Subject: CNC router for furniture panels

We supply joinery shops of ten to thirty people and want a CNC router with a boring head and an automatic tool changer for six tools. We expect to sell 250 a year. The build cost should stay under €32,000 without the control cabinet, which we supply. It stands apart and plugs in.

The largest panel is 2,600 x 1,000 mm and weighs 150 kg. Most are 16 to 25 mm thick, but built-up tops of 80 mm must pass. Shops rout right through the panel and round all four edges. They drill shelf rows at 32 mm pitch, at least eight holes at a stroke, and 8 mm dowel holes 30 mm deep in the face and in both short ends. Holes should land within 0.2 mm. Tools weigh up to 4 kg, and a cutter may see 500 N sideways.

One person runs it. With parts up to 850 mm long, he should load one while the other is being machined. Panels should lie 850 to 1,000 mm above the floor. Rapid travel along and across the panel should reach 40 m/min; it may be slower while someone is loading. There is no room for a fence, so the machine itself must be safe to stand beside, to EN ISO 19085-3.

The space is 5.2 m long, 3.2 m deep and 3.0 m high, including everything that moves. Some shops are upstairs, so keep it below 2.7 t without the cabinet. The air is full of wood dust, and nobody will grease it weekly.

On site there is 400 V three-phase with 15 kW to spare, compressed air at 6 bar, and a 254 mm dust pipe from the ceiling.

Please tell us how you would build it.

## Design

**Holding a panel that is cut from every side**

The panel must be open at its edges, at its ends and underneath. A flat vacuum table needs a spoil board for every through cut and leaves no room for a drill entering an end. So I hold the panel on suction cups on movable bars. The cups stand 28 mm above the bars and 17 mm above their clamp knobs. The end-drilling heads hang 18 mm below their drill axis, so on a 16 mm panel they reach 10 mm under it and still clear the bars.

Each cup seals on about 94 mm. At 0.8 bar it pulls 80,000 x π/4 x 0.094² = 555 N. With friction of 0.3 that is 167 N sideways, so the 500 N cutter force needs at least four cups. I fit six bars with two cups each, split into two stations of three bars with separate vacuum. A long panel uses both; two short parts use one each.

The bars slide by hand on two 30 mm round guides. Servo-set bars would be quicker, but they would add at least six drives, and the cost target rules them out. Air-released spring clamps hold each bar with 2 x 1,200 N. The bars are 6063 extrusions: 250 machines take about 1,800 m a year, which pays for a die.

**One arm and an open front**

A bridge over the table is stiffer, but it needs a second guide along the front, where the operator loads. I choose an arm carried only at the rear. The price is overhang.

The arm is a welded box 300 x 460 mm in 9.5 mm S235 plate. Its second moment against sag is about 4.3 x 10⁸ mm⁴. The carriage and slide, about 270 kg, stand up to 1.35 m in front of the column: 2,650 x 1,350³ / (3 x 210,000 x 4.3 x 10⁸) = 0.024 mm. Bending is harmless; the joints and guides will matter more.

Two size 30 rails carry the arm, one on the bed's deck and one low on its back, about 0.5 m apart. The head alone puts 2,650 N x 1.28 m = 3.4 kN m on them, or 6.8 kN on each pair of blocks. On the upper rail this load is sideways, so every block sits between welded cleats packed with epoxy.

The bed is folded and welded mostly from 8 mm plate. A casting this long would be heavier and needs a large pattern. Bed and arm are stress relieved, but both are too long for our mill. I therefore cast the rail seats in 3 mm of epoxy against a ground master and drill them afterwards. This avoids buying time on a long milling machine and serves the cost target. The carriage and slide plates do fit our mill, so they are 25.4 mm 6061 aluminium plate.

**Three axes**

Along the bed a screw would be over 3 m long, so I use a module 2 rack. A 7 N m servo, a 10:1 reducer and a 60 mm pinion give 7 x 10 / 0.03 = 2.3 kN, about 2.2 kN after losses. The moving mass is about 870 kg and the motor's rotor acts like another 170 kg, so the arm accelerates at 2.1 m/s² continuously. Travel is 3,120 mm.

Across the panel, 1,450 mm, a ball screw is short enough if it turns slowly. With 50 mm lead, 45 m/min is 900 rpm. The longest free length beyond the nut is 1.68 m; with a 22 mm root its whirling speed is about 1.5 x 10⁸ x 22 / 1,684² = 1,160 rpm. A 25 mm lead would need 1,800 rpm and fail. A 1 kW servo through a 3:1 belt gives about 1.1 kN.

The vertical axis moves 250 mm on a 25 x 10 screw through a 2:1 belt. Its 3.4 kN faces about 1.3 kN of weight. The motor's 4 N m brake holds 4 x 2 x 2π / 0.01 = 5 kN at the screw, before friction.

**Router and drills over the same panel**

Ten vertical spindles stand at 32 mm pitch. Module 1 gears with 32 teeth are exactly one pitch across, so neighbours mesh directly and turn alternately right and left. One 2.2 kW motor drives them all at 2,900 x 53 / 32 = 4,800 rpm. Two more spindles drive double-ended heads for the panel ends. Each spindle has its own 28 mm air piston: 369 N at 6 bar, less 99 N of spring and 15 N of seal, leaves 255 N for drilling. The gears are hobbed 42CrMo4; the case is milled aluminium.

The router is a bought 7.5 kW, 18,000 rpm spindle. At that speed it gives 4.0 N m, and 500 N on a 12 mm cutter needs 3.0 N m. Router and drills must not touch the panel together. A second servo axis would solve that; an air slide with 100 mm stroke is cheaper and needs only two positions. Down, the cutter is 85 mm below the parked drills. Up, it is 75 mm above a drill that is out.

A tool rack at the end of the bed would cost a long trip for each change. I put a six-place disc on the carriage, brought to the spindle by a 160 mm air slide. Its acetal forks are routed and spring over the holders. The trade-off is height: the parked tools hang 120 mm above the panel's underside.

**Stopping beside a person**

Foam pads on switching mats and two rubber safety bumpers face both directions of travel, and slit curtains close the gap over the panel. A touch brakes the drives at peak current, then cuts power and drops the brakes. At 6 kN, the arm with its motor's rotor, 1,040 kg in effect, stops from 45 m/min in 49 mm, plus the delay; I estimate 72 mm in all, and 28 mm from 25 m/min. The drive is therefore limited to 25 m/min while a station is open. The foam pads and corner cushions that face the travel are 120 mm thick: 60 mm would be 12 mm short of the full-speed stop, and 80 mm would leave only 8 mm. Behind all this, 70 mm buffers catch the arm with its blocks still on the rails.

**Dust, cables, assembly**

Both tools have brushed hoods. Their ducts slide in sleeves on the carriage, so the two hoses to the 254 mm outlet don't follow the vertical stroke. Three energy chains carry cables and air. Grease dispensers feed the guide blocks, nuts and pinion of the three servo axes. The vacuum pump sits on a drawer in the bed's end.

The bed is welded, its seats are cast and its rails fitted. The arm is let down beside its blocks, which slide between their cleats; it is squared, bolted and packed. The table's guides and bars, carriage, slide with boring head, router, magazine, collector and guard follow. The Z belt goes on through a covered window.

**Against the brief**

- Panel 2,600 x 1,000 mm: met. There is 2,900 mm between the side stops and 1,040 mm between the pin rows, and the cutter passes all four edges.
- 80 mm thickness: met, with 40 mm under the parked tools. Routing right through such a top takes a cutter about 30 mm longer, which leaves some 10 mm.
- 150 kg panel: 123 N per cup when spread over twelve. Even all 1,472 N at the middle of one bar, taken over its full length, gives 1,472 x 1,220 / 4 / 55,000 mm³ = 8 N/mm², against 170 for 6063-T6; met on paper.
- One operator: bars, cups and buttons are worked from the front, though the rear cups' knobs stand about 1.1 m in from it, a reach to be tested. Nobody lifts 150 kg alone. The model has no loading aid; please tell me whether the shops have lifters.
- Two 850 mm parts: met. At the worst position the bumper stays about 240 mm from the part being loaded.
- Eight holes at a stroke: met, ten. Holes 30 mm deep: met; the bits have 38 mm of flute.
- Six tools: met. 4 kg tools and 500 N: motor torque and arm bending (about 0.01 mm at 500 N sideways) suffice; fork grip and cut quality to be tested.
- Holes within 0.2 mm: to be tested, once the cross screw's warming is worked out. At 10 K above the arm it shifts a hole by 1,656 x 0.0000115 x 10 = 0.19 mm, and would need a linear scale.
- Height of the panel: met, 915 mm.
- 40 m/min: missed until the scanners are fitted, although the drives reach 45 m/min on both axes. With them it is met when nobody is loading or standing near.
- Space: met without the dust hose, 4.60 x 2.89 x 2.73 m with all travel. The hose moves too, and must still be shown to stay within the 5.2 x 3.2 x 3.0 m.
- Mass: 2,380 kg by estimate; to be weighed.
- 15 kW: router and pump take 9.7 kW at their shafts, leaving 5.3 kW for losses and axes, or 3.1 kW with the drills turning, so the control must stop them for routing; to be tested.
- Cabinet: it plugs into one keyed connector, whose contacts for all motors and signals are still to be counted.
- Air: not shown. Clamps and cylinders are rated at the full 6 bar of the supply; the losses up to them must be worked out, and clamps chosen that open at what is left. Dust: missed until the outlet is joined to the ceiling. It fits a 254 mm pipe, but it travels with the carriage, 3,120 mm along the bed and 1,450 mm across it. The length, bends and hanging of a flexible hose that follows it within the 3.0 m are still to be worked out, and the model has no such hose.
- Greasing: automatic on the three servo axes. The router slide, the magazine slide, the bars' bushings and the drill gears are greased by hand; the intervals are to be tested. The guide blocks have wipers against dust; the ball nuts need them too, and the model names none.
- EN ISO 19085-3: missed until the scanners are fitted, and then to be tested. One weak spot is full speed: the 72 mm stop leaves 48 mm of the 120 mm foam, but how hard it then presses on a person is still to be tested. Safety rests on the 25 m/min limit whenever anyone can be near. Without a fence that is always, so the limit must stay on until safety scanners, needed before release, find nobody around the machine; their reach is still to be worked out, and they add to the cost. The other is the rear: the column has no pads behind the bed, so that side must stand against a wall. Someone can still step in from the end and be crushed, by the column or by the head box that runs out behind it toward the wall, or reach the tools through the guard's open back. So before release the scanners must also watch that side and stop all axes and tools when anyone enters, until a reset from outside. The model has no scanners yet.
- €32,000: not costed. Hand-set bars, cast seats, folded plate and the air slide serve it.

The guard's far corner hangs on a long frame and may sag about 4 mm. I accept that, since nothing is located from it.

design.py (build123d, millimetres) builds the pieces and their assembly, and ends with product, the parts list, where each made piece names the folder of its shop programs. Its other words: bodies: what moves as one, the first standing still; joins: how the copies of a body hold; joints: a tree, each at 0 in the pose drawn; stops: copies that meet at the end of a range; couples: gears, screws, belts and cables; springs: their two ends; cables: drawn only; order: each copy with the way it comes from, and how far; show: about six seconds of the product at work; carries: the load of its use; yearly: how many are made in a year; spec: the ratings, loads, sizes and flows of such a product; drives: what moves each axis; tools: tool points with their payload; tolerances: datums, sizes and fits that matter, by piece. Part 1 of 6:

FILE: design.py
"""Cantilever pod-and-rail CNC router with boring head and six-place tool changer.

x runs from the operator's side to the rear (machine Y), y along the bed (machine X), z up.
A piece that occurs once is drawn about the origin of its link (BED, ARM, HEAD, BORE, BAR).
"""

import copy
import math
from functools import cache

from build123d import *


REAR, FRONT, FAR, NEAR, UP, DOWN = (1, 0, 0), (-1, 0, 0), (0, 1, 0), (0, -1, 0), (0, 0, 1), (0, 0, -1)
CUT = Mode.SUBTRACT
BOTH = (-1, 1)

# Stock, in the shop's inch gauges
SHEET, T3, T5, T6, T8, T10, T13, T16, T19, INCH = 1.9, 3.04, 4.76, 6.35, 7.94, 9.53, 12.7, 15.88, 19.05, 25.4
SHEET_R, PLATE_R = 2, 12  # inside bend radii

# ISO metric screws: pitch, clearance hole, cap head, counterbore, hex key
METRIC = {3: (0.5, 3.4, 5.5, 6.5, 2.5), 4: (0.7, 4.5, 7, 8, 3), 5: (0.8, 5.5, 8.5, 10, 4), 6: (1, 6.6, 10, 11, 5), 8: (1.25, 9, 13, 15, 6), 10: (1.5, 11, 16, 18, 8)}
BUTTON_HEAD = {4: (7.6, 2.2, 2.5), 5: (9.5, 2.75, 3), 6: (10.5, 3.3, 4), 8: (14, 4.4, 5)}
COARSE_HOLE = {4: 4.8, 6: 7, 8: 10}  # ISO 273 coarse, for long rows
RING_PRESS, RING_SLIP = 0.01, 0.03  # interference of a pressed bearing ring (k5, K6); play of one that is set with retaining compound
DOWEL_D, DOWEL_TIGHT, DOWEL_SLIP = 8, 7.98, 8.03  # ISO 2338 pin and its two reamed holes
CAP, BUTTON, GRUB = "ISO4762", "ISO7380", "ISO4026"

# Profile guides to ISO 12090-1, narrow blocks: rail width, height, hole pitch, screw, seat of its head; block height, width, length, hole square, thread depth
GUIDE = {30: (28, 26, 80, 8, 14, 45, 60, 97, 40, 10), 25: (23, 22, 60, 6, 13, 40, 48, 84, 35, 8)}
X_STACK, STACK = GUIDE[30][5], GUIDE[25][5]
NIPPLE_DROP, GREASE_NIPPLE_L = 7, 10
# Bed and arm are stress relieved, but too long for the mill: their seats are cast in epoxy against a ground master, true to 0.02, and drilled through it
BEDDING, SHOULDER_H = 3, 4

# Bed
BED_L, BED_W = 3700, 900
BAR_Z, ROUND_D, ROUND_RISE = 785, 30, 37  # underside of the bars; their round guides, and the height of a guide's centre
ROUND_Z = BAR_Z - 30
TABLE_PAD_Z = ROUND_Z - ROUND_RISE - BEDDING
SILL_Z, KNEE_Z, CREST_Z, DECK_Z, RISER_X = 60, 190, TABLE_PAD_Z - 1.625 * INCH, 610, 690
SLOPE = 42
CREST_X = (CREST_Z - KNEE_Z) / math.tan(math.radians(SLOPE))
SILL_W = 4 * INCH
SILL_XS = (T8 + SILL_W / 2, BED_W - T8 - SILL_W / 2)
FOOT_YS = (130, 1275, 2425, 3570)
BULKHEAD_YS = [BED_L * k / 8 for k in range(1, 8)]
PAD_W = 2.5 * INCH
X_RAIL_X, X_RAIL_Z, X_SEAT = 780, 140, T16 + BEDDING
COVER_X, COVER_Z, COVER_FOOT = 655, 722, 30
RACK_MODULE, PINION_TEETH, RACK_Z, RACK_Y, RACK_GAPS = 2, 30, 470, 380, 519
RACK_PITCH, PINION_R = math.pi * RACK_MODULE, RACK_MODULE * PINION_TEETH / 2
RACK_L, RACK_X, RACK_PAD_ZS = RACK_GAPS * RACK_PITCH, BED_W + INCH + BEDDING, (RACK_Z + 4, RACK_Z + 4 + INCH)
PUMP_Y, PUMP_Z, PUMP_XS = BED_L - 230, SILL_Z + INCH + T6, (330, 690)  # on a drawer in the far end
CAM_Z, CAM_L, CAM_H, RUN_OUT = 578, 60, 1.125 * INCH, 8  # the cams trip their switches so far short of the buffers
TRAY_X, TRAY_W, TRAY_YS, TRAY_ARM_YS = 1305, 180, (80, 2100), (300, 1040, 1780)
TRAY_Z = T6 + SHEET
CORD_X, CORD_Z, CORD_EYE_YS, CORD_MARKER_Y, SWITCH_YS = -25, 130, (1750, 2940), 800, (290, 465)
POCKET_L, POCKET_W, POCKET_H = 260, 205, 55
CONNECTOR_AT, REGULATOR_AT, PORT_AT = (600, 260), (850, 515), (750, 480)

# Table
BAR_XS, BAR_W, BAR_H, BAR_FLOOR, BAR_WALL, LEDGE_Z = (-400, 820), 150, 102, 6, 18, 74
BAR_YS = (1060, 1695, 2255, 2715, 3120, 3520)
ROUND_YS, TABLE_YS = (830, 3700), (760, 3770)
BEAM_X, BEAM_W, BEAM_H, BEAM_Y = -397, 4 * INCH, 6 * INCH, 560
BEAM_Z = TABLE_PAD_Z - T13 - BEAM_H
ROUND_XS = (BEAM_X + BEAM_W / 2, 585)
BRACKET_YS, BRACKET_W, BRACKET_H, BRACKET_Z = (905, 1795, 2685, 3575), 3 * INCH, 4.5 * INCH, 555
END_BOX_YS = (530, 758)
END_BOX = [(BEAM_X - T3, 545), (BEAM_X - T3, 795), (-335, 795), (-240, 715), (-240, 545)]
FASCIA_X, FASCIA_L, FASCIA_Y, PANEL_AT, PANEL_Z = -470, 1495, 735, 880, 640  # two like lengths, each with a button panel
FASCIAS = [Pos(0, FASCIA_Y + k * FASCIA_L, 0) for k in range(2)]
PANEL_YS = [place.position.Y + PANEL_AT for place in FASCIAS]
FASCIA = [(-402, 585), (FASCIA_X, 585), (FASCIA_X, 725), (-428, 767), (-402, 767)]
FENCE_YS, FENCE_XS, FENCE_Z, FENCE_W, FENCE_H = (790, 3740), (-480, 665), TABLE_PAD_Z + 80, 50, 90
CUP_XS, CUP_D, CUP_TOP, STOP_XS, STOP_LIFT = (100, 560), 100, 130, (-285, 775), 50  # both cups slide all the way between the two stops
HOSE_X, KNOB_X, KNOB_STUD = -120, 74, 30  # vacuum outlet in the floor of a bar; clamp knob of a cup
CLAMP_XS, CLAMP_L, CLAMP_TOP, BUTTON_Z = (-35, 85), 44, 20, 48  # shaft clamp in each saddle
ZONE_PORT_YS, ZONE_WALL_Y = (1020, 2870), 2790  # the hoses of each station leave the bed behind a table bracket; the wall between their vacuum rooms

# Arm and column, about the foot of the arm's far face
ARM_AT = 3060
ARM_W, ARM_XS, ARM_ZS = 300, (-770, 1200), (1150, 1610)
ARM_MID = -ARM_W / 2
COLUMN_X, COLUMN_Z, COLUMN_KNEE = 850, 730, 420
SADDLE_X, SHOE_Z = BED_W + X_SEAT + X_STACK + BEDDING, DECK_Z + X_SEAT + X_STACK + BEDDING
SADDLE_Y, SADDLE_HALF, SHOE_HALF, X_BLOCK_HALF, COLUMN_FOOT = -75, 250, 220, 185, 198
# Each X block sits between two welded cleats, packed with epoxy once the arm is squared, in place of a milled shoulder and wedge
CLEAT_L, BLOCK_SIDE, WELD_LAND = 60, GUIDE[30][6] / 2, 6
SEAT_HALF = BLOCK_SIDE + BEDDING + T19 + WELD_LAND
X_BUFFER, BUFFER = (70, 70, 12), (40, 50, 8)  # diameter, length and stud: they take the arm's 300 J and the head's 90 J with the blocks still on their rails
BUFFER_L, X_END = BUFFER[1], X_BUFFER[1] + SHOE_HALF
X_RANGE = (X_END - ARM_AT - SADDLE_Y, BED_L - X_END - ARM_AT - SADDLE_Y)  # cutter and cross bits pass both side stops
X_DRIVE_Y, X_SENSOR_Y, REDUCER_L, X_RATIO = 85, 120, 130, 10
RIB_XS, ARM_CABLE_X = (-280, 220, 720), 520
Y_RAIL_L, Y_RAIL_X, Y_RAIL_Y, Y_RAIL_Z, Y_PAD_W = 1920, -735, -40, 1180, 1.75 * INCH
Y_STROKE, Z_STROKE = 1450, 250
SCREW_RISE, Y_SCREW_AT, Y_THREAD, Y_LEAD = 34, (1156, 1260), 1890, 50  # 25 x 50 keeps the screw under its whirling speed
Y_SCREW_Y, NUT_RISE = BEDDING + SCREW_RISE, INCH + STACK - SCREW_RISE
Z_SCREW_Z, Z_THREAD, Z_LEAD, Z_NUT = 1890, 410, 10, -90
BELT_PITCH, MOTOR_TEETH, Y_TEETH, Z_TEETH, Y_CENTRES, Z_CENTRES = 5, 24, 72, 48, 175.9, 121
PULLEY_AT, PULLEY_L, PULLEY_HUB, MOTOR_SHAFT = 58, 26, 8, 40
STRIKER_Y, STRIKER_AT, STRIKER_L, STRIKER_H = -124, (80, 1750), 30, 1.625 * INCH
SENSOR_L, SENSOR_GAP, WIPER_ZS, BELT_TRAVEL = 65, 2, (180, RACK_Z - 6), 12
Y_LIMIT_AT = (-85, 1540)

# Guard
WALL_YS, FRAME_TUBE, TUBE_WALL, FRAME_ZS, WALL_END, WALL_Z = (-380, 850), 1.25 * INCH, 0.125 * INCH, (1162, 1365), 732, 1130
CURTAIN_BAR_Z = FRAME_ZS[0] - INCH / 2
NOSE = [(-1312, 1196), (-1350, 1400, 900), (-1265, 1745, 110), (-1070, 1760)]
APRON_X, APRON_Z, CURTAIN_XS, CURTAIN_Z, CURTAIN_T, PANE = -1310, 940, (-1180, 730), 920, 1.7, 5
NOSE_WINDOW, APRON_WINDOW = ((-260, 690), (1275, 1640)), ((-290, 560), (1035, 1145))
PAD = [(-1345, 1225), (-1342, 1400), (-1310, 1600), (-1245, 1725), (-1120, 1768), (-830, 1695), (-600, 1585), (-490, 1440), (-490, 1290), (-620, 1185), (-850, 1140), (-1200, 1138)]
WEDGE = [(-470, 1240), (-472, 1370), (-440, 1448), (-350, 1452), (-170, 1400), (50, 1325), (150, 1255), (165, 1185), (80, 1160), (-150, 1162), (-350, 1168), (-440, 1188)]
PAD_H, WEDGE_H, CUSHION_H, EDGE_H, MAT_T = 120, 120, 120, 125, 6  # each pad is bonded only to a switching mat as large as its back
EDGE_XS, EDGE_ZS, EDGE_BRACKET_XS = (-660, 440), (1088, 1140), (-497, 240)
BUMPER_LEADS = [(-1250, 1050), (-950, 1280), (-530, 1205), (-300, 1280)]  # of corner cushion, nose pad, safety edge and wedge pad
STAY_X, STAY_Z, STAY_TUBE = ARM_XS[1], 700, 2 * INCH
BEARER_Y, BEARER_END = -35, -410  # a tube of the stay's size under the arm carries the nose

# Y carriage and Z slide, about the middle of the carriage on the arm's far face
HEAD_AT, PLATE_HALF, BLOCK_X = 950, 190, 140
CARRIAGE_Y, CARRIAGE_ZS = INCH + BEDDING + STACK, (1150, 1940)
FACE_Y = CARRIAGE_Y + INCH
TOP_Z, TOP_Y, TOP_X = ARM_ZS[1] + T13 + BEDDING + STACK, -280, 390
CHEEK_X = -185
Z_RAIL_L, Z_RAIL_Z, Z_BLOCK_ZS = 660, 1275, (1620, 1880)
SLIDE_Y, SLIDE_ZS = FACE_Y + STACK + INCH, (1258, 1930)
MOUNT_Y = SLIDE_Y + INCH
Z_MOTOR_Z = Z_SCREW_Z + PULLEY_AT + PULLEY_HUB + MOTOR_SHAFT
BELT_CASE_XS, BELT_CASE_YS, BELT_WINDOW_YS, BELT_Z = (-72, 72), (-44, 178), (-10, 60), 1962
TOWER_ZS, POST_W = (1720, 2400), 1.5 * INCH
BOX_XS, BOX_YS, BOX_ZS = (-150, 590), (TOP_Y, -110), (TOP_Z + INCH, 1950)
BOARD_L, BOARD_W, BOARD_T, BOARD_LIFT, BOARD_HOLES = 130, 90, 1.6, 10 - SHEET, (120, 80)
DUCT_D, DUCT_T, DUCT_Z, DUCT_TURN, DUCT_ELBOW = 254, 1.5, 2580, 50, (170, -160)
DUCT_L, OUTLET_L, PLENUM_L, PLENUM_HALF, CRADLE_AT = 480, 270, 210, 50, 230
SPIGOT_D, SPIGOT_L, SPIGOT_Y, HOSE_D, HOSE_PITCH, HOSE_BEND, CUFF, CUFF_BORE = 5.5 * INCH, 70, 85, 160, 36, 115, 50, 136.5
CHAIN_H, CHAIN_R, CHAIN_PITCH, CHAIN_TAB, X_LOOP_Y, Y_CHAIN_Y = 40, 145, 56, 6, 1490, -212

# Router and magazine
# The router has an air slide of its own: down, its cutter stands 85 below the parked drills; up, 75 above a drill that is out
ROUTER_X, GAUGE_Z, ROUTER_W, ROUTER_STROKE, BASE_Y = -115, 1280, 118, 100, MOUNT_Y + STACK + T16
ROUTER_Y, ROUTER_Z = BASE_Y + 75, GAUGE_Z + 85
ROUTER_RAIL_L, ROUTER_RAIL_HALF, ROUTER_BLOCK_ZS, ROUTER_PLATE_ZS = 420, 51, (1420, 1600), (1368, 1650)
JACK_W, JACK_L, JACK_BORE, JACK_Z = 64, 190, 50, 1715  # its cylinder
SHELF_Z, SHELF_XS, SHELF_Y = 1290, (-700, -PLATE_HALF - T19), 460
PLACES, TOOL_CIRCLE, MAGAZINE_STROKE, CHANGE_DROP, FLAG_R = 6, 120, 160, ROUTER_STROKE + 30, 45
GROOVE_D, GROOVE_W, GROOVE_Z, GROOVE_LEAN = 44.3, 3.75, -11.1, math.tan(math.radians(30))  # 60 degree gripper groove of ISO 7388-1, size 30
MAGAZINE_X = ROUTER_X - TOOL_CIRCLE - MAGAZINE_STROKE
SLED_Z, SHELF_RAIL_L, FORK_T, FORK_Z = SHELF_Z - STACK - T13, 360, 6, GAUGE_Z - CHANGE_DROP + GROOVE_Z - 3
FORK_ROOT, FORK_STEP = 9, -24  # a fork is so much thicker behind the holder's flange
DISC_Z = FORK_Z + FORK_T
RAM_AT = (-480, ROUTER_Y + 93, SHELF_Z - 18)
HOOD_H, BRUSH_TRIM, BRUSH_T, HOOD_MIDDLE, HOOD_PORT = 72, 95, 5, (31.5, 110), (57.5, 210)  # about the cutter
SKIRT = [(-72, -70), (-72, 45), (-20, 130), (-20, 290)]  # half of the ring round cutter and port
DUCT_LS, SLEEVE_RISE = (Z_STROKE + ROUTER_STROKE + CUFF, Z_STROKE + CUFF), 10  # each hood's duct slides in a sleeve on the carriage

# Boring head, about the first spindle on the underside of the gear case
CASE_HALF, CASE_Z, DRILL_PITCH, DRILLS, DRILL_STROKE = 55, SLIDE_ZS[0], 32, 10, 60
CHEEK_HALF, CHEEK_END, CHEEK_TOP = CASE_HALF + T16, 310, 600  # two cheeks tie the head to the Z plate
ROW_X = PLATE_HALF - CHEEK_HALF
SLEEVE_TEETH, DRIVE_TEETH = 32, 53  # module 1
DRIVE_Y = DRILLS * DRILL_PITCH + (SLEEVE_TEETH + DRIVE_TEETH) / 2
CASE_YS, CASE_H, GEAR_FLOOR, GEAR_ZS, KEY_Z, IDLER_FOOT = (-27, DRIVE_Y + 82), 86, 54, (71, 83), 64, 14
COVER_TOP = CASE_H + T13
SPRING_ZS, PISTON_H = (COVER_TOP, COVER_TOP + 111), 22
CYLINDER_YS, BORE_TOP, CYLINDER_TOP = (-19, 307), 233, 243
SPINDLE_D, SPINDLE_ZS, CHUCK_D, GRUB_Z = INCH / 2, (-38, SPRING_ZS[1] + 10), 22, -28
CROSS_ROW, CROSS_Z, CROSS_SEAT, GUIDE_PIN_Y = 4, -90, 25, 45
BORING_HOOD_END, BORING_PORT_Y, BORING_HEM, DRILL_GUARD_YS = 590, 518, -40, (20, 235)
ROW = [(0, k * DRILL_PITCH) for k in range(DRILLS)]
QUILLS = ROW + [(s * DRILL_PITCH, CROSS_ROW * DRILL_PITCH) for s in BOTH]
GEAR_AXES = QUILLS + [(0, DRILLS * DRILL_PITCH)]  # the last is the idler


def frame(origin, z=UP, x=None):
    return Plane(origin, x_dir=x, z_dir=z).location if x else Plane(origin, z_dir=z).location


def grid(xs, ys, zs):
    return [(x, y, z) for x in xs for y in ys for z in zs]


def about(middle, half):
    return (middle - half, middle + half)


def spaced(first, last, count):
    return [first + (last - first) * k / (count - 1) for k in range(count)]


def polar(radius, degrees):
    return (radius * math.cos(math.radians(degrees)), radius * math.sin(math.radians(degrees)))


def blocks_on(rails, stations):
    """Two guide blocks on each rail, the second turned round."""
    return [rail * Pos(x, 0, 0) * Rot(0, 0, turn) for rail in rails for x, turn in zip(stations, (0, 180))]


# Origins of the links and of the units on them
BED = Location()
ARM = Pos(0, ARM_AT, 0)
HEAD = ARM * Pos(HEAD_AT, 0, 0)
BORE = HEAD * Pos(ROW_X, MOUNT_Y - CASE_YS[0], CASE_Z)
BARS = [Pos(0, y, BAR_Z) for y in BAR_YS]
CUPS = [bar * Pos(x, 0, 0) for bar in BARS for x in CUP_XS]
STOPS = [bar * Pos(x, 0, BAR_FLOOR) for bar in BARS for x in STOP_XS]
SADDLES = [bar * Pos(x, 0, ROUND_Z - BAR_Z) for bar in BARS for x in ROUND_XS]
ROUNDS = [Pos(x, 0, ROUND_Z) for x in ROUND_XS]
LIFTS = [Pos(x, y, TABLE_PAD_Z) for y in FENCE_YS for x in ROUND_XS]
POCKET = Pos(0, 447, KNEE_Z) * Rot(0, -SLOPE, 0) * Pos(440, 0, 0)
POCKET_PORT = POCKET * Pos(-40, -45, 0)
ZONE_PORTS = [Pos(0, y, KNEE_Z) * Rot(0, -SLOPE, 0) * Pos(590, 0, 0) for y in ZONE_PORT_YS]
X_RAILS = [frame((X_RAIL_X, 0, DECK_Z + X_SEAT), UP, FAR), frame((BED_W + X_SEAT, 0, X_RAIL_Z), REAR, FAR)]
X_BLOCKS = blocks_on(X_RAILS, about(ARM_AT + SADDLE_Y, X_BLOCK_HALF))
Y_RAILS = [ARM * Pos(Y_RAIL_X, Y_RAIL_Y, ARM_ZS[1] + T13 + BEDDING), ARM * frame((Y_RAIL_X, INCH + BEDDING, Y_RAIL_Z), FAR, REAR)]
Y_BLOCKS = blocks_on(Y_RAILS, about(HEAD_AT - Y_RAIL_X, BLOCK_X))
Z_RAILS = [HEAD * frame((s * BLOCK_X, FACE_Y, Z_RAIL_Z), FAR, UP) for s in BOTH]
Z_BLOCKS = blocks_on(Z_RAILS, [z - Z_RAIL_Z for z in Z_BLOCK_ZS])
ROUTER_RAILS = [HEAD * frame((x, MOUNT_Y, SLIDE_ZS[0]), FAR, UP) for x in about(ROUTER_X, ROUTER_RAIL_HALF)]
ROUTER_BLOCKS = blocks_on(ROUTER_RAILS, [z - SLIDE_ZS[0] for z in reversed(ROUTER_BLOCK_ZS)])
JACK = HEAD * Pos(ROUTER_X, MOUNT_Y + JACK_W / 2, JACK_Z)
SHELF_RAIL = HEAD * frame((-580, ROUTER_Y - 100, SHELF_Z), DOWN, REAR)
SHELF_BLOCK = HEAD * frame((MAGAZINE_X - 50, ROUTER_Y - 100, SHELF_Z), DOWN, REAR)
X_DRIVE = ARM * frame((SADDLE_X + T19 + T13, X_DRIVE_Y, RACK_Z - PINION_R), FRONT, UP)
X_MOTOR = X_DRIVE * Pos(0, 0, -REDUCER_L)
PINION_AT = SADDLE_X + T19 + T13 - RACK_X - INCH
PINION_TURN = Rot(0, 0, math.degrees(((ARM_AT + X_DRIVE_Y - RACK_Y) % RACK_PITCH - RACK_PITCH / 2) / -PINION_R))
Y_SCREW = ARM * frame((Y_SCREW_AT[0], Y_SCREW_Y, Y_SCREW_AT[1]), REAR, DOWN)
Z_SCREW = HEAD * Pos(0, FACE_Y + SCREW_RISE, Z_SCREW_Z)
BALL_SCREWS = [Y_SCREW, Z_SCREW]
NUTS = [Y_SCREW * Pos(0, 0, HEAD_AT - Y_SCREW_AT[0]), Z_SCREW * Pos(0, 0, Z_NUT)]
TAILS = [Y_SCREW * Pos(0, 0, -Y_THREAD), Z_SCREW * Pos(0, 0, -Z_THREAD)]
Y_MOTOR = ARM * frame((ARM_XS[1], Y_SCREW_Y - Y_CENTRES, Y_SCREW_AT[1]), REAR, DOWN)
Z_MOTOR = HEAD * frame((0, FACE_Y + SCREW_RISE - Z_CENTRES, Z_MOTOR_Z), DOWN, REAR)
MOTORS = [Y_MOTOR, Z_MOTOR]
POSTS = [ARM * frame((HEAD_AT + STRIKER_L / 2, STRIKER_Y, ARM_ZS[1]), FRONT, NEAR), ARM * frame((HEAD_AT - Y_STROKE - STRIKER_L / 2, STRIKER_Y, ARM_ZS[1]), REAR, FAR),
         HEAD * frame((STRIKER_AT[0], FACE_Y, STRIKER_AT[1] + STRIKER_L / 2), DOWN, FRONT), HEAD * Pos(STRIKER_AT[0], FACE_Y, STRIKER_AT[1] - Z_STROKE - STRIKER_L / 2)]
STRIKERS = [HEAD * frame((0, STRIKER_Y, TOP_Z), UP, FAR), HEAD * frame((STRIKER_AT[0], SLIDE_Y, STRIKER_AT[1]), FAR, REAR)]
X_BUFFER_AT, POST_BUFFER, POST_H = (857, 655), (0, 28), 1.75 * INCH
X_BUFFERS = [frame((X_BUFFER_AT[0], y, X_BUFFER_AT[1]), way) for y, way in ((0, FAR), (BED_L, NEAR))]
BUFFERS = [post * Pos(*POST_BUFFER, -BUFFER_L) for post in POSTS]
MAGAZINE = HEAD * Pos(MAGAZINE_X, ROUTER_Y, 0)
# The cams and the strikers pass the switches sideways, so an overrun into a buffer spares them: X home and limit, Y home, Z home, Y limit, magazine home
SENSORS = [ARM * frame((BED_W + CAM_H + SENSOR_GAP, X_SENSOR_Y, CAM_Z), FRONT), HEAD * Pos(-10, STRIKER_Y, TOP_Z - STRIKER_H - SENSOR_GAP),
           HEAD * frame((STRIKER_AT[0], SLIDE_Y - STRIKER_H - SENSOR_GAP, STRIKER_AT[1] - 10), FAR), HEAD * frame((Y_LIMIT_AT[0], CAM_H + SENSOR_GAP, Y_LIMIT_AT[1]), NEAR),
           MAGAZINE * frame((-FLAG_R, 0, DISC_Z + 45 + SENSOR_GAP), DOWN)]
SENSOR_NUTS = [ARM * frame((SADDLE_X + T19, X_SENSOR_Y, CAM_Z), REAR), HEAD * Pos(-10, STRIKER_Y, ARM_ZS[1]), HEAD * frame((STRIKER_AT[0], CARRIAGE_Y, STRIKER_AT[1] - 10), NEAR),
               HEAD * frame((Y_LIMIT_AT[0], CARRIAGE_Y, Y_LIMIT_AT[1]), NEAR), MAGAZINE * frame((-FLAG_R, 0, SLED_Z), DOWN)]
CAMS = [*(frame((BED_W, ARM_AT + X_SENSOR_Y + end + s * (CAM_L / 2 - RUN_OUT), CAM_Z), REAR, FAR) for s, end in zip(BOTH, X_RANGE)),
        HEAD * frame((Y_LIMIT_AT[0] - Y_STROKE - CAM_L / 2 + RUN_OUT, 0, Y_LIMIT_AT[1]), FAR, REAR)]
OILERS = [HEAD * frame((CHEEK_X, -150, 1815), FRONT, NEAR), ARM * frame((1100, 0, 690), FAR, FRONT), BORE * frame((CHEEK_HALF, 70, 280), REAR, FAR)]  # for Y, X and Z
EDGE_BRACKETS = [ARM * Pos(x, y, EDGE_ZS[1]) * Rot(0, 0, turn) for y, turn in zip(WALL_YS, (180, 0)) for x in EDGE_BRACKET_XS]
TRAY_ARMS = [Pos(0, y, 0) for y in TRAY_ARM_YS]
EARTHS = [frame((480, 0, CONNECTOR_AT[1]), NEAR, REAR), ARM * frame((ARM_XS[1], -200, 560), REAR, FAR), HEAD * frame((-30, CARRIAGE_Y, 1740), NEAR, UP)]
ROUTER = HEAD * Pos(ROUTER_X, ROUTER_Y, GAUGE_Z)
FORKS = [MAGAZINE * Rot(0, 0, 360 * k / PLACES) * Pos(TOOL_CIRCLE, 0, FORK_Z) for k in range(PLACES)]
HOLDERS = [ROUTER, *(fork * Pos(0, 0, GAUGE_Z - CHANGE_DROP - FORK_Z) for fork in FORKS[1:])]
RAM = HEAD * frame(RAM_AT, REAR, FAR)
SLEEVES = [BORE * Pos(x, y, 0) * Rot(0, 0, (x + y) // DRILL_PITCH % 2 * 180 / SLEEVE_TEETH) for x, y in GEAR_AXES]
SPINDLES, IDLER = SLEEVES[:-1], SLEEVES[-1]
CROSS_HEADS = [BORE * Pos(x, y, 0) for x, y in QUILLS[DRILLS:]]
DRILL_MOTOR = BORE * frame((0, DRIVE_Y, COVER_TOP), DOWN, FAR)
HOOD = HEAD * Pos(ROUTER_X, ROUTER_Y, ROUTER_Z - T3)
SKIRTS = [HOOD * Pos(*HOOD_MIDDLE) * Rot(0, 0, turn) * Pos(*HOOD_MIDDLE).inverse() for turn in (0, 180)]
DUCT = HEAD * Pos(*DUCT_ELBOW, DUCT_Z) * Rot(0, 0, 90 + DUCT_TURN)
OUTLET = HEAD * Pos(*DUCT_ELBOW, DUCT_Z) * Rot(0, 0, -90)
SPIGOTS = [DUCT * frame((DUCT_L + PLENUM_L + SHEET, s * SPIGOT_Y, 0), REAR, FAR) for s in (1, -1)]
HOOD_DUCTS = [HOOD * Pos(*HOOD_PORT, T3), BORE * Pos(0, BORING_PORT_Y, COVER_TOP + T3)]
DUCT_SLEEVES = [duct * Pos(0, 0, SLEEVE_RISE) for duct in HOOD_DUCTS]
DUCT_STAY = HEAD * Pos(ROUTER_X + HOOD_PORT[0], ROUTER_Y + HOOD_PORT[1], SHELF_Z + T19) * Rot(0, 0, 203)
CUFFS = [spigot * Pos(0, 0, SPIGOT_L - CUFF) for spigot in SPIGOTS] + [sleeve * Pos(0, 0, length - CUFF) for sleeve, length in zip(DUCT_SLEEVES, DUCT_LS)]
DUCT_BANDS = [pipe * frame((x, 0, 0), REAR, UP) for pipe, x in ((DUCT, 105), (OUTLET, 130), (OUTLET, OUTLET_L - 24))]
BOARD = HEAD * frame((200, BOX_YS[1] - SHEET - BOARD_LIFT, 1820), NEAR, REAR)

# Energy chains: (origin at the middle of the bend, outer radius, width, fixed run, moving run)
X_CHAIN = (frame((TRAY_X, X_LOOP_Y, TRAY_Z + 175), REAR, FAR), 175, 120, TRAY_ARM_YS[2] + 10 - X_LOOP_Y, ARM_AT - 180 - X_LOOP_Y)
Y_CHAIN = (ARM * frame((20, Y_CHAIN_Y, ARM_ZS[1] + 168), NEAR, REAR), 168, 96, 360, HEAD_AT + CHEEK_X + T19 / 2 - 10)
Z_CHAIN = (HEAD * frame((PLATE_HALF + T6 + CHAIN_R, SLIDE_Y + INCH / 2, 2250), FAR, DOWN), CHAIN_R, 76, 330, 350)
TOW_Z, NOTCH_Z = TRAY_Z + 2 * X_CHAIN[1], ARM_ZS[1] + 2 * Y_CHAIN[1] - CHAIN_H


def chain_ends(chain, inside=False):
    """Where the brackets stand, at the fixed end and at the moving one; that one may stand inside the loop."""
    place, radius, _, fixed_run, moving_run = chain
    return [place * frame((fixed_run - 10, -radius, 0), FAR, REAR), place * frame((moving_run - 10, radius - CHAIN_H * inside, 0), FAR if inside else NEAR, REAR)]


X_CHAIN_ENDS, Y_CHAIN_ENDS, Z_CHAIN_ENDS = chain_ends(X_CHAIN), chain_ends(Y_CHAIN, True), chain_ends(Z_CHAIN)


class Screws:
    """Like screws: the points where their heads bear, in each of the frames, the way out, and how deep they lie behind an access hole."""

    sets = []

    def __init__(self, name, d, length, out, points, *frames, kind=CAP, deep=0):
        self.name, self.d, self.length, self.kind, self.deep, self.frames = name, d, length, kind, deep, frames or (BED,)
        self.own = [frame(p, out) for p in points]
        self.places = [f * p for f in self.frames for p in self.own]
        self.enter()

    def enter(self):
        """Sets of one name are numbered on from each other."""
        before = sum(len(other.places) for other in self.sets if other.name == self.name)
        self.copies = [f"{self.name}-{before + k + 1}" for k in range(len(self.places))]
        self.sets.append(self)

    def only(self, *indices):
        """Those in some of the frames."""
        some = copy.copy(self)
        some.places = [self.frames[k] * p for k in indices for p in self.own]
        return some

    def seen(self, origin=None):
        """The places about the origin of a piece: their own frame's, if none is given."""
        return self.own if origin is None else [origin.inverse() * p for p in self.places]


class Dowels(Screws):
    """Like dowel pins: the points where they cross a joint, the way out of their tight holes, and how deep they sit in these."""

    sets = []

    def __init__(self, name, length, seated, out, points, origin):
        self.name, self.length, self.seated = name, length, seated
        self.own = [frame(p, out) for p in points]
        self.places = [origin * p for p in self.own]
        self.enter()


def rail_holes(size, length):
    pitch, seat = GUIDE[size][2], GUIDE[size][4]
    count = length // pitch
    return [(x, 0, seat) for x in spaced(*about(length / 2, (count - 1) * pitch / 2), count)]


def block_holes(size, above):
    half = GUIDE[size][8] / 2
    return grid(about(0, half), about(0, half), [GUIDE[size][5] + above])


def chain_holes(chain):
    return grid([0], about(0, chain[2] / 2 + 14), [CHAIN_TAB])


# Screws of the bed and table. Set screws, and all screws on the arm and head, go in with medium thread lock.
X_RAIL_SCREWS = Screws("X rail screw", 8, 30, UP, rail_holes(30, BED_L), *X_RAILS)
RACK_SCREWS = Screws("Rack screw", 8, 40, REAR, grid([RACK_X + INCH], spaced(RACK_Y + 40, RACK_Y + RACK_L - 40, 13), [RACK_Z + 14]), kind=BUTTON)
COVER_SCREWS = Screws("Rail cover screw with thread lock", 6, 10, UP, grid([COVER_X - 19], [y + k * BED_L / 2 for k in (0, 1) for y in spaced(100, BED_L / 2 - 100, 4)], [CREST_Z + T3]), kind=BUTTON)
BUFFER_PLATE_SCREWS = [Screws("Buffer plate screw", 10, 25, out, grid(spaced(675, 885, 4), [y], [DECK_Z - 18])) for out, y in ((NEAR, -T16), (FAR, BED_L + T16))]
PUMP_SCREWS = Screws("Pump screw with thread lock", 10, 20, DOWN, grid(PUMP_XS, about(PUMP_Y, 110), [PUMP_Z - T6]))
HATCH_SCREWS = Screws("Pump hatch screw with thread lock", 6, 12, FAR, [(x, BED_L + T3, z) for x, z in ((48, 125), (852, 125), (852, 490), (330, 443))])
TABLE_VALVE_SCREWS = Screws("Table valve screw", 5, 16, UP, grid([80], about(0, 55), [8]), POCKET)
EARTH_SCREWS = Screws("Earth screw", 6, 10, UP, [(0, 0, 1)], *EARTHS)
TRAY_ARM_SCREWS = Screws("Tray arm screw with thread lock", 8, 16, REAR, grid([BED_W + T6], about(0, 22), [94]), *TRAY_ARMS)
TRAY_SCREWS = Screws("Chain tray screw with thread lock", 5, 8, UP, grid(about(TRAY_X, X_CHAIN[2] / 2 + 14), TRAY_ARM_YS[:2], [TRAY_Z]), kind=BUTTON)
SWITCH_SCREWS = Screws("Stop switch screw", 5, 55, FRONT, grid([-48], [SWITCH_YS[0] + 20, SWITCH_YS[1] - 35], [CORD_Z]))
CONNECTOR_SCREWS = Screws("Connector screw", 5, 12, NEAR, grid(about(CONNECTOR_AT[0], 65), [-5], about(CONNECTOR_AT[1], 28)))
REGULATOR_SCREWS = Screws("Regulator screw with thread lock", 5, 12, NEAR, grid(about(REGULATOR_AT[0], 32), [-4], [REGULATOR_AT[1] + 25]))
POCKET_SCREWS = [Screws("Pocket screw with thread lock", 5, 10, out, grid(about(0, 70), [out[1] * POCKET_W / 2], [22]), POCKET, kind=BUTTON) for out in (NEAR, FAR)]
FASCIA_SCREWS = Screws("Fascia screw with thread sealant", 6, 80, FRONT, grid([FASCIA_X], [115, 585, FASCIA_L - 115], [PANEL_Z]), *FASCIAS)
PANEL_SCREWS = Screws("Button panel screw", 4, 8, FRONT, grid([FASCIA_X - 3], about(PANEL_AT, 168), [PANEL_Z]), *FASCIAS, kind=BUTTON)
ROUND_SCREWS = Screws("Round guide screw", 6, 20, UP, grid(about(0, 23), spaced(ROUND_YS[0] + 35, ROUND_YS[1] - 35, 8), [8 - ROUND_RISE]), *ROUNDS)
LIFT_SCREWS = Screws("Side stop cylinder screw", 5, 75, UP, [(s * 17, s * 17, 66) for s in BOTH], *LIFTS)
FENCE_SCREWS = Screws("Side stop screw with thread lock", 10, 90, UP, [(0, 0, FENCE_Z + FENCE_H - 19 - TABLE_PAD_Z)], *LIFTS)
SADDLE_SCREWS = Screws("Saddle screw", 6, 20, UP, [(s * 26, s * 50, BAR_Z + BAR_FLOOR - ROUND_Z) for s in BOTH], *SADDLES)
CLAMP_SCREWS = Screws("Shaft clamp screw", 6, 25, UP, grid(about(0, 24), [0], [BAR_Z + BAR_FLOOR - ROUND_Z]), *SADDLES)
RELEASE_SCREWS = Screws("Release valve screw", 4, 10, FRONT, grid([BAR_XS[0]], about(0, 22), [BUTTON_Z]), *BARS, kind=BUTTON)
BAR_END_SCREWS = Screws("Bar end screw with thread lock", 5, 8, UP, grid([BAR_XS[0] + 14], about(0, 20), [BAR_FLOOR + SHEET]), *BARS, kind=BUTTON)
GRIP_SCREWS = Screws("Grip screw", 5, 10, REAR, grid([BAR_XS[0] + SHEET], about(0, 41), [26]), *BARS, kind=BUTTON)
STOP_SCREWS = Screws("Stop cylinder screw", 5, 16, DOWN, [(s * 18, s * 18, -BAR_FLOOR) for s in BOTH], *STOPS)

# Screws of the arm and guard
SHOE_SCREWS = Screws("X block screw", 8, 30, UP, block_holes(30, BEDDING + T19), *X_BLOCKS)
DRIVE_PLATE_SCREWS = Screws("X drive plate screw", 10, 30, DOWN, grid(about(0, 92), about(0, 58), [0]), X_DRIVE)
REDUCER_SCREWS = Screws("Reducer screw", 10, 25, UP, [(*polar(50, a), T13) for a in range(45, 360, 90)], X_DRIVE)
X_MOTOR_SCREWS = Screws("X servo screw", 8, 25, DOWN, [(*polar(72.5, a), -12) for a in range(45, 360, 90)], X_MOTOR)
PINION_GRUB = Screws("Pinion set screw", 6, 8, REAR, [(23.5, 0, PINION_AT - 8)], X_DRIVE * PINION_TURN, kind=GRUB)
Y_RAIL_SCREWS = Screws("Y rail screw", 6, 25, UP, rail_holes(25, Y_RAIL_L), *Y_RAILS)
HOUSING_SCREWS = Screws("Bearing housing screw", 8, 50, FAR, grid(about(0, 35), [4], [10]), *BALL_SCREWS)
TAIL_SCREWS = Screws("Tail housing screw", 8, 50, FAR, grid(about(0, 38), [4], [-6]), *TAILS)
CAP_SCREWS = Screws("Bearing cap screw", 5, 16, UP, grid(about(0, 21), about(0, 21), [28 + T6]), *BALL_SCREWS)
NUT_SCREWS = Screws("Ball nut screw", 6, 25, UP, grid(about(0, 26), about(0, 15), [34.5]), *NUTS)
NUT_BRACKET_SCREWS = Screws("Nut bracket screw", 8, 30, FAR, grid(about(0, 37), [NUT_RISE + INCH - 9], about(0, 12)), *NUTS)
MOTOR_SCREWS = Screws("Servo screw", 6, 20, DOWN, [(*polar(45, a), -8) for a in range(45, 360, 90)], *MOTORS)
MOTOR_GRUBS = Screws("Motor pulley set screw", 4, 5, FAR, [(0, 14.5, MOTOR_SHAFT - PULLEY_L + 4)], *MOTORS, kind=GRUB)
PULLEY_GRUBS = Screws("Screw pulley set screw", 4, 8, FAR, [(0, 15.5, PULLEY_AT + 4)], *BALL_SCREWS, kind=GRUB)
Y_MOTOR_PLATE_SCREWS = Screws("Y motor plate screw", 8, 22, UP, grid(about(0, 62), about(0, 58), [T13]), Y_MOTOR)
BELT_GUARD_ZS = (1195, 1560)
BELT_GUARD_SCREWS = Screws("Belt guard screw with thread lock", 6, 10, REAR, grid([ARM_XS[1] + SHEET], about(ARM_MID, 100), [BELT_GUARD_ZS[0] - 40, BELT_GUARD_ZS[1] + 18]), ARM, kind=BUTTON)
BELT_BACK_SCREWS = Screws("Belt guard back screw", 6, 10, FAR, grid([ARM_XS[1] - 25], [SHEET], [1360, 1520]), ARM, kind=BUTTON)
WIPERS = [ARM * Pos(0, SADDLE_Y + y, 0) for y in (-SADDLE_HALF - T3, SADDLE_HALF)]
WIPER_SCREWS = [Screws("Wiper screw", 6, 12, out, grid([SADDLE_X + T19 / 2], [T3 * (out == FAR)], [260, 420]), place, kind=BUTTON) for out, place in zip((NEAR, FAR), WIPERS)]
POST_SCREWS = Screws("Buffer post screw", 6, 55, FAR, grid(about(0, 20), [POST_H], [-BUFFER_L - INCH / 2]), *POSTS)
STRIKER_SCREWS = Screws("Striker screw", 6, 30, UP, grid(about(0, 18), [0], [INCH - 7]), *STRIKERS)
RAIL_ZS, GUARD_SEAT = [z + FRAME_TUBE / 2 for z in FRAME_ZS], WALL_YS[0] + SHEET + FRAME_TUBE - TUBE_WALL
GUARD_SCREWS = Screws("Guard screw", 8, 60, NEAR, grid([200, 690], [GUARD_SEAT], RAIL_ZS), ARM, deep=GUARD_SEAT - WALL_YS[0])
GUARD_LUG_SCREWS = Screws("Guard lug screw", 8, 20, FRONT, grid([ARM_XS[0] - T10], [28 - ARM_W], RAIL_ZS), ARM)
STAY_SCREWS = Screws("Stay screw", 8, 16, REAR, grid([STAY_X + T6], about(ARM_MID, 100), [STAY_Z + STAY_TUBE / 2]), ARM, deep=STAY_TUBE - T6)
BEARER_SCREWS = Screws("Stay screw", 8, 16, DOWN, grid([ARM_XS[0] + 30, ARM_XS[0] + 70, BEARER_END - 40], [BEARER_Y], [ARM_ZS[0] - T6]), ARM, deep=STAY_TUBE - T6)
STAY_POST_SCREWS = Screws("Stay post screw", 6, 10, FAR, grid([STAY_X + STAY_TUBE / 2], [WALL_YS[1] - SHEET - FRAME_TUBE + TUBE_WALL], RAIL_ZS), ARM, deep=FRAME_TUBE - TUBE_WALL)
CURTAIN_FRAMES = [ARM * Pos(0, WALL_YS[0] + SHEET, 0), ARM * Pos(sum(CURTAIN_XS), WALL_YS[1] - SHEET, 0) * Rot(0, 0, 180)]
CURTAIN_SCREWS = Screws("Curtain screw", 4, 16, FAR, grid(spaced(CURTAIN_XS[0] + 30, CURTAIN_XS[1] - 30, 6), [T10 + 2 * CURTAIN_T + T6], [CURTAIN_BAR_Z]), *CURTAIN_FRAMES, kind=BUTTON)
EDGE_SCREWS = Screws("Trim screw", 4, 8, FAR, grid([0], [T3], [62, 88]), *EDGE_BRACKETS, kind=BUTTON)
EYE_SCREWS = Screws("Lifting hole screw", 8, 10, NEAR, grid([870], [-ARM_W], [1515, 1585]), ARM, kind=BUTTON)
X_CHAIN_SCREWS = Screws("X chain screw", 5, 14, UP, chain_holes(X_CHAIN), *X_CHAIN_ENDS)
TOW_SCREWS = Screws("Tow bracket screw with thread lock", 8, 16, REAR, grid([ARM_XS[1] + T6], [-215, -165], [TOW_Z + 90]), ARM)
Y_CHAIN_SCREWS = Screws("Y chain screw", 5, 16, UP, chain_holes(Y_CHAIN), *Y_CHAIN_ENDS)

# Screws of the carriage, slide and magazine
Y_BLOCK_SCREWS = Screws("Y block screw", 6, 25, UP, block_holes(25, INCH - 7), *Y_BLOCKS)
TOP_SCREWS = Screws("Carriage top screw", 10, 35, FAR, grid([-95, -35, 35, 95], [FACE_Y - 11], [TOP_Z + INCH / 2]), HEAD)
CHEEK_SCREWS = Screws("Cheek screw", 6, 30, FAR, grid([CHEEK_X + T19 / 2], [FACE_Y - 7], [1810, 1920]), HEAD)
CHEEK_FOOT_SCREWS = Screws("Cheek foot screw", 6, 30, DOWN, grid([CHEEK_X + T19 / 2], [-250, -150, 30], [TOP_Z + 7]), HEAD)
OILER_SCREWS = Screws("Oiler screw", 5, 25, UP, grid(about(0, 28), [0], [14]), *OILERS)
Z_RAIL_SCREWS = Screws("Z rail screw", 6, 25, UP, rail_holes(25, Z_RAIL_L), *Z_RAILS)
Z_BLOCK_SCREWS = Screws("Z block screw", 6, 50, UP, block_holes(25, 2 * INCH - 8), *Z_BLOCKS)
BELT_CASE_SCREWS = Screws("Belt case screw", 8, 70, UP, grid(about(0, 55), [CARRIAGE_Y + INCH / 2], [Z_MOTOR_Z]), HEAD)
BELT_LID_SCREWS = Screws("Z motor plate screw", 8, 30, UP, grid(about(0, 55), [-28], [Z_MOTOR_Z]), HEAD)
BELT_COVER_SCREWS = Screws("Trim screw", 4, 8, FRONT, grid([BELT_CASE_XS[0] - SHEET], [BELT_WINDOW_YS[0] - 8, BELT_WINDOW_YS[1] + 8], [BELT_Z - 12]), HEAD, kind=BUTTON)
TENSION_LUG_SCREWS = Screws("Tension lug screw", 5, 20, FAR, grid(about(0, 45), [BELT_CASE_YS[1] + T8], [BELT_Z]), HEAD)
TENSION_SCREW = Screws("Belt tension screw", 6, 16, FAR, [(0, BELT_CASE_YS[1] + 16, Z_MOTOR_Z - T13 / 2)], HEAD, kind=GRUB)
TOWER_SCREWS = [Screws("Tower screw", 8, 40, out, grid([out[0] * (PLATE_HALF + INCH)], [CARRIAGE_Y + INCH / 2], [TOWER_ZS[0] + 25, 1880]), HEAD) for out in (FRONT, REAR)]
CRADLE_SCREWS = Screws("Cradle screw with thread lock", 6, 14, DOWN, grid([CRADLE_AT], about(0, 60), [TOWER_ZS[1] - DUCT_Z]), DUCT)
BOX_SCREWS = Screws("Head box screw with thread lock", 6, 20, UP, grid([-100, 340], [-230, -170], [BOX_ZS[0] + SHEET]), HEAD)
LID_SCREWS = Screws("Lid screw with thread lock", 4, 6, NEAR, grid(spaced(BOX_XS[0] + 30, BOX_XS[1] - 30, 3), [BOX_YS[0] - SHEET], [BOX_ZS[0] + 16, BOX_ZS[1] - 16]), HEAD, kind=BUTTON)
BOARD_SCREWS = Screws("Board screw", 3, 6, UP, grid(about(0, BOARD_HOLES[0] / 2), about(0, BOARD_HOLES[1] / 2), [BOARD_T]), BOARD)
Z_CHAIN_SCREWS = Screws("Z chain screw", 5, 12, UP, chain_holes(Z_CHAIN), *Z_CHAIN_ENDS)
CHAIN_LUG_SCREWS = Screws("Chain lug screw", 6, 20, REAR, grid([PLATE_HALF + T6], [SLIDE_Y + INCH / 2], [1845, 1875]), HEAD)
ROUTER_RAIL_SCREWS = Screws("Z rail screw", 6, 25, UP, rail_holes(25, ROUTER_RAIL_L), *ROUTER_RAILS)
ROUTER_BLOCK_SCREWS = Screws("Router block screw", 6, 16, UP, block_holes(25, T16 - 7), *ROUTER_BLOCKS)
ROUTER_LUG_SCREWS = Screws("Router slide screw", 8, 45, UP, grid(about(ROUTER_X, 14), [BASE_Y - T16 / 2], [ROUTER_PLATE_ZS[1] + INCH]), HEAD)
ROUTER_STOP_SCREWS = Screws("Router slide screw", 8, 45, FAR, grid(about(ROUTER_X, 12), [MOUNT_Y + INCH], [ROUTER_PLATE_ZS[1] - ROUTER_STROKE - INCH / 2]), HEAD)
JACK_SCREWS = Screws("Router cylinder screw", 6, 20, FAR, grid(about(0, 24), [6 - JACK_W / 2], [-10, JACK_L + 10]), JACK)
ROUTER_SCREWS = Screws("Router screw", 8, 30, FAR, grid(about(0, 67), [BASE_Y - ROUTER_Y + 15], [100, 220, 320]), ROUTER)
ROUTER_DOWELS = Dowels("Head dowel", 24, 14, FAR, grid([67], [BASE_Y - ROUTER_Y], [178, 282]), ROUTER)  # in a hole and a slot of its foot
HOOD_SCREWS = Screws("Router hood screw with thread lock", 5, 12, DOWN, grid(about(0, 44), about(0, 44), [ROUTER_Z - GAUGE_Z - T3]), ROUTER)
BRUSH_SCREWS = Screws("Brush screw", 4, 10, FRONT, grid([SKIRT[2][0] - BRUSH_T], [*about(160, 8), *about(260, 8)], [12 - HOOD_H]), *SKIRTS, kind=BUTTON)
BORING_HOOD_SCREWS = Screws("Boring hood screw", 6, 30, UP, grid(about(0, 30), [CASE_YS[1] - 13], [COVER_TOP + T3]), BORE)
BORING_BRUSH_SCREWS = [Screws("Brush screw", 4, 10, out, grid([x], ys, [BORING_HEM + 12]), BORE, kind=BUTTON)
                       for out, x, ys in ((FRONT, -CHEEK_HALF - SHEET - BRUSH_T, spaced(20, 560, 4)), (REAR, CHEEK_HALF + 1 + SHEET + BRUSH_T, (270, 560)))]
DUCT_STAY_SCREWS = Screws("Duct stay screw", 8, 25, UP, grid([225, 285], [42], [T8]), DUCT_STAY)
SHELF_SCREWS = Screws("Shelf screw", 8, 35, FRONT, grid([SHELF_XS[1]], [CARRIAGE_Y + INCH / 2], [1350, 1430, 1510]), HEAD)
SHELF_RAIL_SCREWS = Screws("Magazine rail screw", 6, 25, UP, rail_holes(25, SHELF_RAIL_L), SHELF_RAIL)
SLED_SCREWS = Screws("Sled screw", 6, 20, UP, block_holes(25, T13), SHELF_BLOCK)
RAM_SCREWS = Screws("Magazine cylinder screw", 5, 25, UP, grid([RAM_AT[0] - 10, RAM_AT[0] - 195], [RAM_AT[1]], [SHELF_Z + T19]), HEAD)
LUG_X = RAM_AT[0] + 25
LUG_SCREWS = Screws("Rod lug screw", 5, 25, DOWN, grid([LUG_X + 10], about(RAM_AT[1], 12), [SLED_Z]), HEAD)
INDEXER_SCREWS = Screws("Indexer screw", 5, 20, DOWN, [(*polar(26, a), SLED_Z) for a in range(45, 360, 90)], MAGAZINE)
HUB_GRUB = Screws("Hub set screw", 6, 12, FAR, [(0, 18, SLED_Z - 18)], MAGAZINE, kind=GRUB)
DISC_SCREWS = Screws("Disc screw", 5, 20, DOWN, [(*polar(14, a), DISC_Z) for a in range(60, 360, 120)], MAGAZINE)
HUB_SCREW = Screws("Hub end screw", 5, 70, DOWN, [(0, 0, DISC_Z)], MAGAZINE)
FLAG_PIN = Dowels("Home flag", 45, T10, UP, [(-FLAG_R, 0, DISC_Z + T10)], MAGAZINE)
FORK_SCREWS = Screws("Fork screw", 5, 25, DOWN, grid([-58], about(0, 12), [-FORK_ROOT]), *FORKS)
JUNCTION_SCREWS = Screws("Junction box screw", 5, 20, NEAR, grid([-560], [110], [1400, 1480]), HEAD)

# Screws of the boring head
CASE_SCREWS = Screws("Gear case screw", 8, 45, NEAR, grid(about(0, 28), [CASE_YS[0] - INCH], about(CASE_H / 2, 29)), BORE)
CASE_DOWELS = Dowels("Head dowel", 24, 14, NEAR, grid(about(0, 40), [CASE_YS[0]], [CASE_H / 2]), BORE)
HEAD_CHEEKS = [BORE * Pos(s * (CASE_HALF + T16 / 2), 0, 0) for s in BOTH]
CHEEK_ROOT_SCREWS = Screws("Gear case screw", 8, 45, NEAR, grid([0], [CASE_YS[0] - INCH], spaced(30, CHEEK_TOP - 30, 5)), *HEAD_CHEEKS)
CHEEK_SIDE_SCREWS = [Screws("Head cheek screw", 8, 25, out, grid([out[0] * (CHEEK_HALF - 9)], [50, 205, 295], [18, 50]), BORE) for out in (FRONT, REAR)]
CYLINDER_SCREWS = Screws("Cylinder block screw", 10, 110, DOWN, grid(about(0, 38), [20, 268], [11]), BORE)
COVER_DOWELS = Dowels("Gear cover dowel", 40, 14, UP, [(-38, 50, CASE_H), (38, 238, CASE_H)], BORE)  # through the cover into the cylinder block
DRILL_MOTOR_SCREWS = Screws("Drill motor screw", 8, 40, DOWN, grid(about(0, 45), about(0, 45), [-12]), DRILL_MOTOR)
DRIVE_GRUB = Screws("Drive gear set screw", 5, 6, FAR, [(0, 15.5, 10)], DRILL_MOTOR, kind=GRUB)
VALVE_SCREWS = Screws("Valve island screw", 5, 30, UP, grid(about(0, 38), [60, 230], [CYLINDER_TOP + 20]), BORE)
DRILL_GUARD_SCREWS = Screws("Drill guard screw with thread lock", 5, 12, REAR, grid([CHEEK_HALF + SHEET], [80, 175], [45]), BORE, kind=BUTTON)
BORING_SKIRT_SCREWS = Screws("Drill guard screw with thread lock", 5, 12, FRONT, grid([-CHEEK_HALF - SHEET], [10, 175], [70]), BORE, kind=BUTTON)
SPINDLE_GRUBS = Screws("Spindle set screw", 5, 6, REAR, [(CHUCK_D / 2, 0, GRUB_Z)], *SPINDLES, kind=GRUB)
BIT_GRUBS = Screws("Bit set screw", 5, 6, REAR, [(CHUCK_D / 2, 0, GRUB_Z - 20)], *SPINDLES[:DRILLS], kind=GRUB)
CROSS_GRUBS = Screws("Cross bit set screw", 5, 5, DOWN, grid([0], about(0, CROSS_SEAT + 10), [CROSS_Z - 10]), *CROSS_HEADS, kind=GRUB)

# Self-clinching nuts behind thin sheet, for screws whose heads bear so far off its back
CLINCHED = [(PANEL_SCREWS, 3 + SHEET), (LID_SCREWS, 2 * SHEET), *((screws, BRUSH_T + SHEET) for screws in (BRUSH_SCREWS, *BORING_BRUSH_SCREWS)), (EDGE_SCREWS, T3 + SHEET)]
CLINCH_HOLE = 5.4


class Grommets:
    """Rubber linings of like cable openings, each placed on the face that takes its flange."""

    sets = []

    def __init__(self, name, long, wide, wall, *places):
        self.name, self.long, self.wide, self.wall, self.places = name, long, wide, wall, places
        Grommets.sets.append(self)

# Cable openings
END_PORT = Grommets("End port grommet", 110, 110, T10, frame((PORT_AT[0], 0, PORT_AT[1]), NEAR))
SLOPE_PORTS = Grommets("Slope grommet", 70, 70, T8, POCKET_PORT, *ZONE_PORTS)
END_BOX_PORT = Grommets("End box grommet", 26, 26, T3, frame((END_BOX[0][0], 585, 735), FRONT))
FASCIA_PORT = Grommets("Fascia grommet", 26, 26, SHEET, frame((-435, FASCIA_Y - SHEET, 655), NEAR))
BAR_PORTS_AT = [(HOSE_X, y) for y in about(0, 20)] + [(x + CLAMP_XS[1] + 35, 0) for x in ROUND_XS]
BAR_PORTS = Grommets("Bar grommet", 25, 25, BAR_FLOOR, *(bar * Pos(x, y, BAR_FLOOR) for bar in BARS for x, y in BAR_PORTS_AT))
SADDLE_PORTS = Grommets("Saddle grommet", 20, 20, T19, *(ARM * frame((SADDLE_X + T19, 30, z), REAR, FAR) for z in (640, 270)))
SLIDE_PORT = Grommets("Z plate grommet", 16, 16, INCH, HEAD * frame((-60, MOUNT_Y, 1750), FAR, REAR))
COLUMN_PORT = Grommets("Column grommet", 200, 90, T10, ARM * frame((ARM_XS[1], -85, 550), REAR, UP))
ARM_TOP_PORT = Grommets("Arm top grommet", 140, 88, T10, ARM * Pos(ARM_CABLE_X, Y_CHAIN_Y, ARM_ZS[1]))
ARM_FRONT_PORT = Grommets("Arm front grommet", 20, 20, T10, ARM * frame((ARM_XS[0], -60, 1400), FRONT))
WALL_PORTS = Grommets("Wall grommet", 10, 10, SHEET, *(ARM * frame((x, y + way[1] * SHEET, z), way) for y, way in zip(WALL_YS, (FAR, NEAR)) for x, z in BUMPER_LEADS))
BOX_PORTS = [Grommets("Large box grommet", 160, 100, SHEET, HEAD * frame((460, BOX_YS[1], 1780), FAR, REAR)), Grommets("Small box grommet", 80, 60, SHEET, HEAD * frame((-90, BOX_YS[1], 1890), FAR, REAR))]


# ---------------------------------------------------------------- features

def outline(plane, corners):
    """A sketch through corners (u, v), or (u, v, radius) where they are rounded."""
    with BuildSketch(plane) as sketch:
        Polygon(*[c[:2] for c in corners], align=None)
        for u, v, radius in (c for c in corners if len(c) == 3):
            fillet(sketch.vertices().sort_by_distance((u, v, 0))[0], radius)
    return sketch.sketch


def prism(axis, corners, span, mode=Mode.ADD):
    """An outline extruded along x, y or z over span; its corners are given in the other two, in that order."""
    plane, way = {"x": (Plane.YZ.offset(span[0]), REAR), "y": (Plane.XZ.offset(-span[0]), FAR), "z": (Plane.XY.offset(span[0]), UP)}[axis]
    extrude(outline(plane, corners), amount=span[1] - span[0], dir=way, mode=mode)


def oblong(us, vs, radius=0):
    return [(u, v, radius) if radius else (u, v) for u, v in ((us[0], vs[0]), (us[1], vs[0]), (us[1], vs[1]), (us[0], vs[1]))]


def mirrored(half):
    """A symmetric outline from its corners on the side u > 0."""
    return half + [(-c[0], *c[1:]) for c in reversed(half)]


def inset(line, t):
    """The line moved by t to its right."""
    ways = [(Vector(*b[:2]) - Vector(*a[:2])).normalized() for a, b in zip(line, line[1:])]
    rights = [Vector(w.Y, -w.X) for w in ways]
    pairs = zip([rights[0], *rights], [*rights, rights[-1]])
    return [tuple(Vector(*c[:2]) + (a + b) * (t / (1 + a.dot(b))))[:2] for c, (a, b) in zip(line, pairs)]


def folded(line, t, radius=SHEET_R):
    """The section of a bent sheet that lies to the right of line; a third number is that bend's inside radius."""
    back, near, far = inset(line, t), [line[0][:2]], []
    for a, b, c, other in zip(line, line[1:], line[2:], back[1:]):
        r = b[2] if len(b) == 3 else radius
        right = (b[0] - a[0]) * (c[1] - b[1]) < (b[1] - a[1]) * (c[0] - b[0])
        near.append((*b[:2], r + t * right))
        far.append((*other, r + t * (not right)))
    return [*near, line[-1][:2], back[-1], *reversed(far), back[0]]


def block(xs, ys, zs, mode=Mode.ADD):
    with Locations((sum(xs) / 2, sum(ys) / 2, sum(zs) / 2)):
        Box(abs(xs[1] - xs[0]), abs(ys[1] - ys[0]), abs(zs[1] - zs[0]), mode=mode)


def rounds(d, points, way, length, mode=Mode.ADD):
    """Cylinders that start at the points."""
    with Locations(*[frame(p, way) for p in points]):
        Cylinder(d / 2, length, align=(Align.CENTER, Align.CENTER, Align.MIN), mode=mode)


def barrel(d, zs, mode=Mode.ADD):
    rounds(d, [(0, 0, zs[0])], UP, zs[1] - zs[0], mode)


def turned(profile, mode=Mode.ADD):
    """A profile (radius, z) revolved about z."""
    revolve(outline(Plane.XZ, profile), Axis.Z, mode=mode)


def slots(points, width, travel, along, zs):
    """Upright slots, travel long, at the angle along."""
    with BuildSketch(Plane.XY.offset(zs[0])) as sketch:
        with Locations(*[p[:2] for p in points]):
            SlotCenterToCenter(travel, width, rotation=along)
    extrude(sketch.sketch, amount=zs[1] - zs[0], mode=CUT)


def sink(places, d, depth):
    with Locations(*places):
        Cylinder(d / 2, depth, align=(Align.CENTER, Align.CENTER, Align.MAX), mode=CUT)


def clear(screws, origin=None, sunk=0):
    """Clearance holes, with counterbores so deep."""
    hole, head = METRIC[screws.d][1], METRIC[screws.d][3]
    if sunk:
        with Locations(*[p * Pos(0, 0, sunk) for p in screws.seen(origin)]):
            CounterBoreHole(hole / 2, head / 2, sunk, screws.length + sunk)
    else:
        sink(screws.seen(origin), hole, screws.length)


def access(screws, origin=None):
    """Holes that let the heads into a tube, so that the screws clamp its inner wall only."""
    sink([p * Pos(0, 0, screws.deep + 1) for p in screws.seen(origin)], METRIC[screws.d][3], screws.deep)


def clinch(screws, origin=None):
    sink(screws.seen(origin), CLINCH_HOLE, screws.length)


def port_shape(long, wide, z):
    with BuildSketch(Plane.XY.offset(z)) as sketch:
        Circle(wide / 2) if long == wide else RectangleRounded(long, wide, 15)
    return sketch.sketch


def opening(grommets, origin=BED):
    """The holes that the grommets line."""
    shapes = [origin.inverse() * place * port_shape(grommets.long, grommets.wide, 0).face() for place in grommets.places]
    extrude(shapes, amount=-grommets.wall, mode=CUT)


def tap(screws, origin=None, past=20):
    """Tapped through holes, at the major diameter."""
    sink([p * Pos(0, 0, 3) for p in screws.seen(origin)], screws.d, screws.length + past + 3)
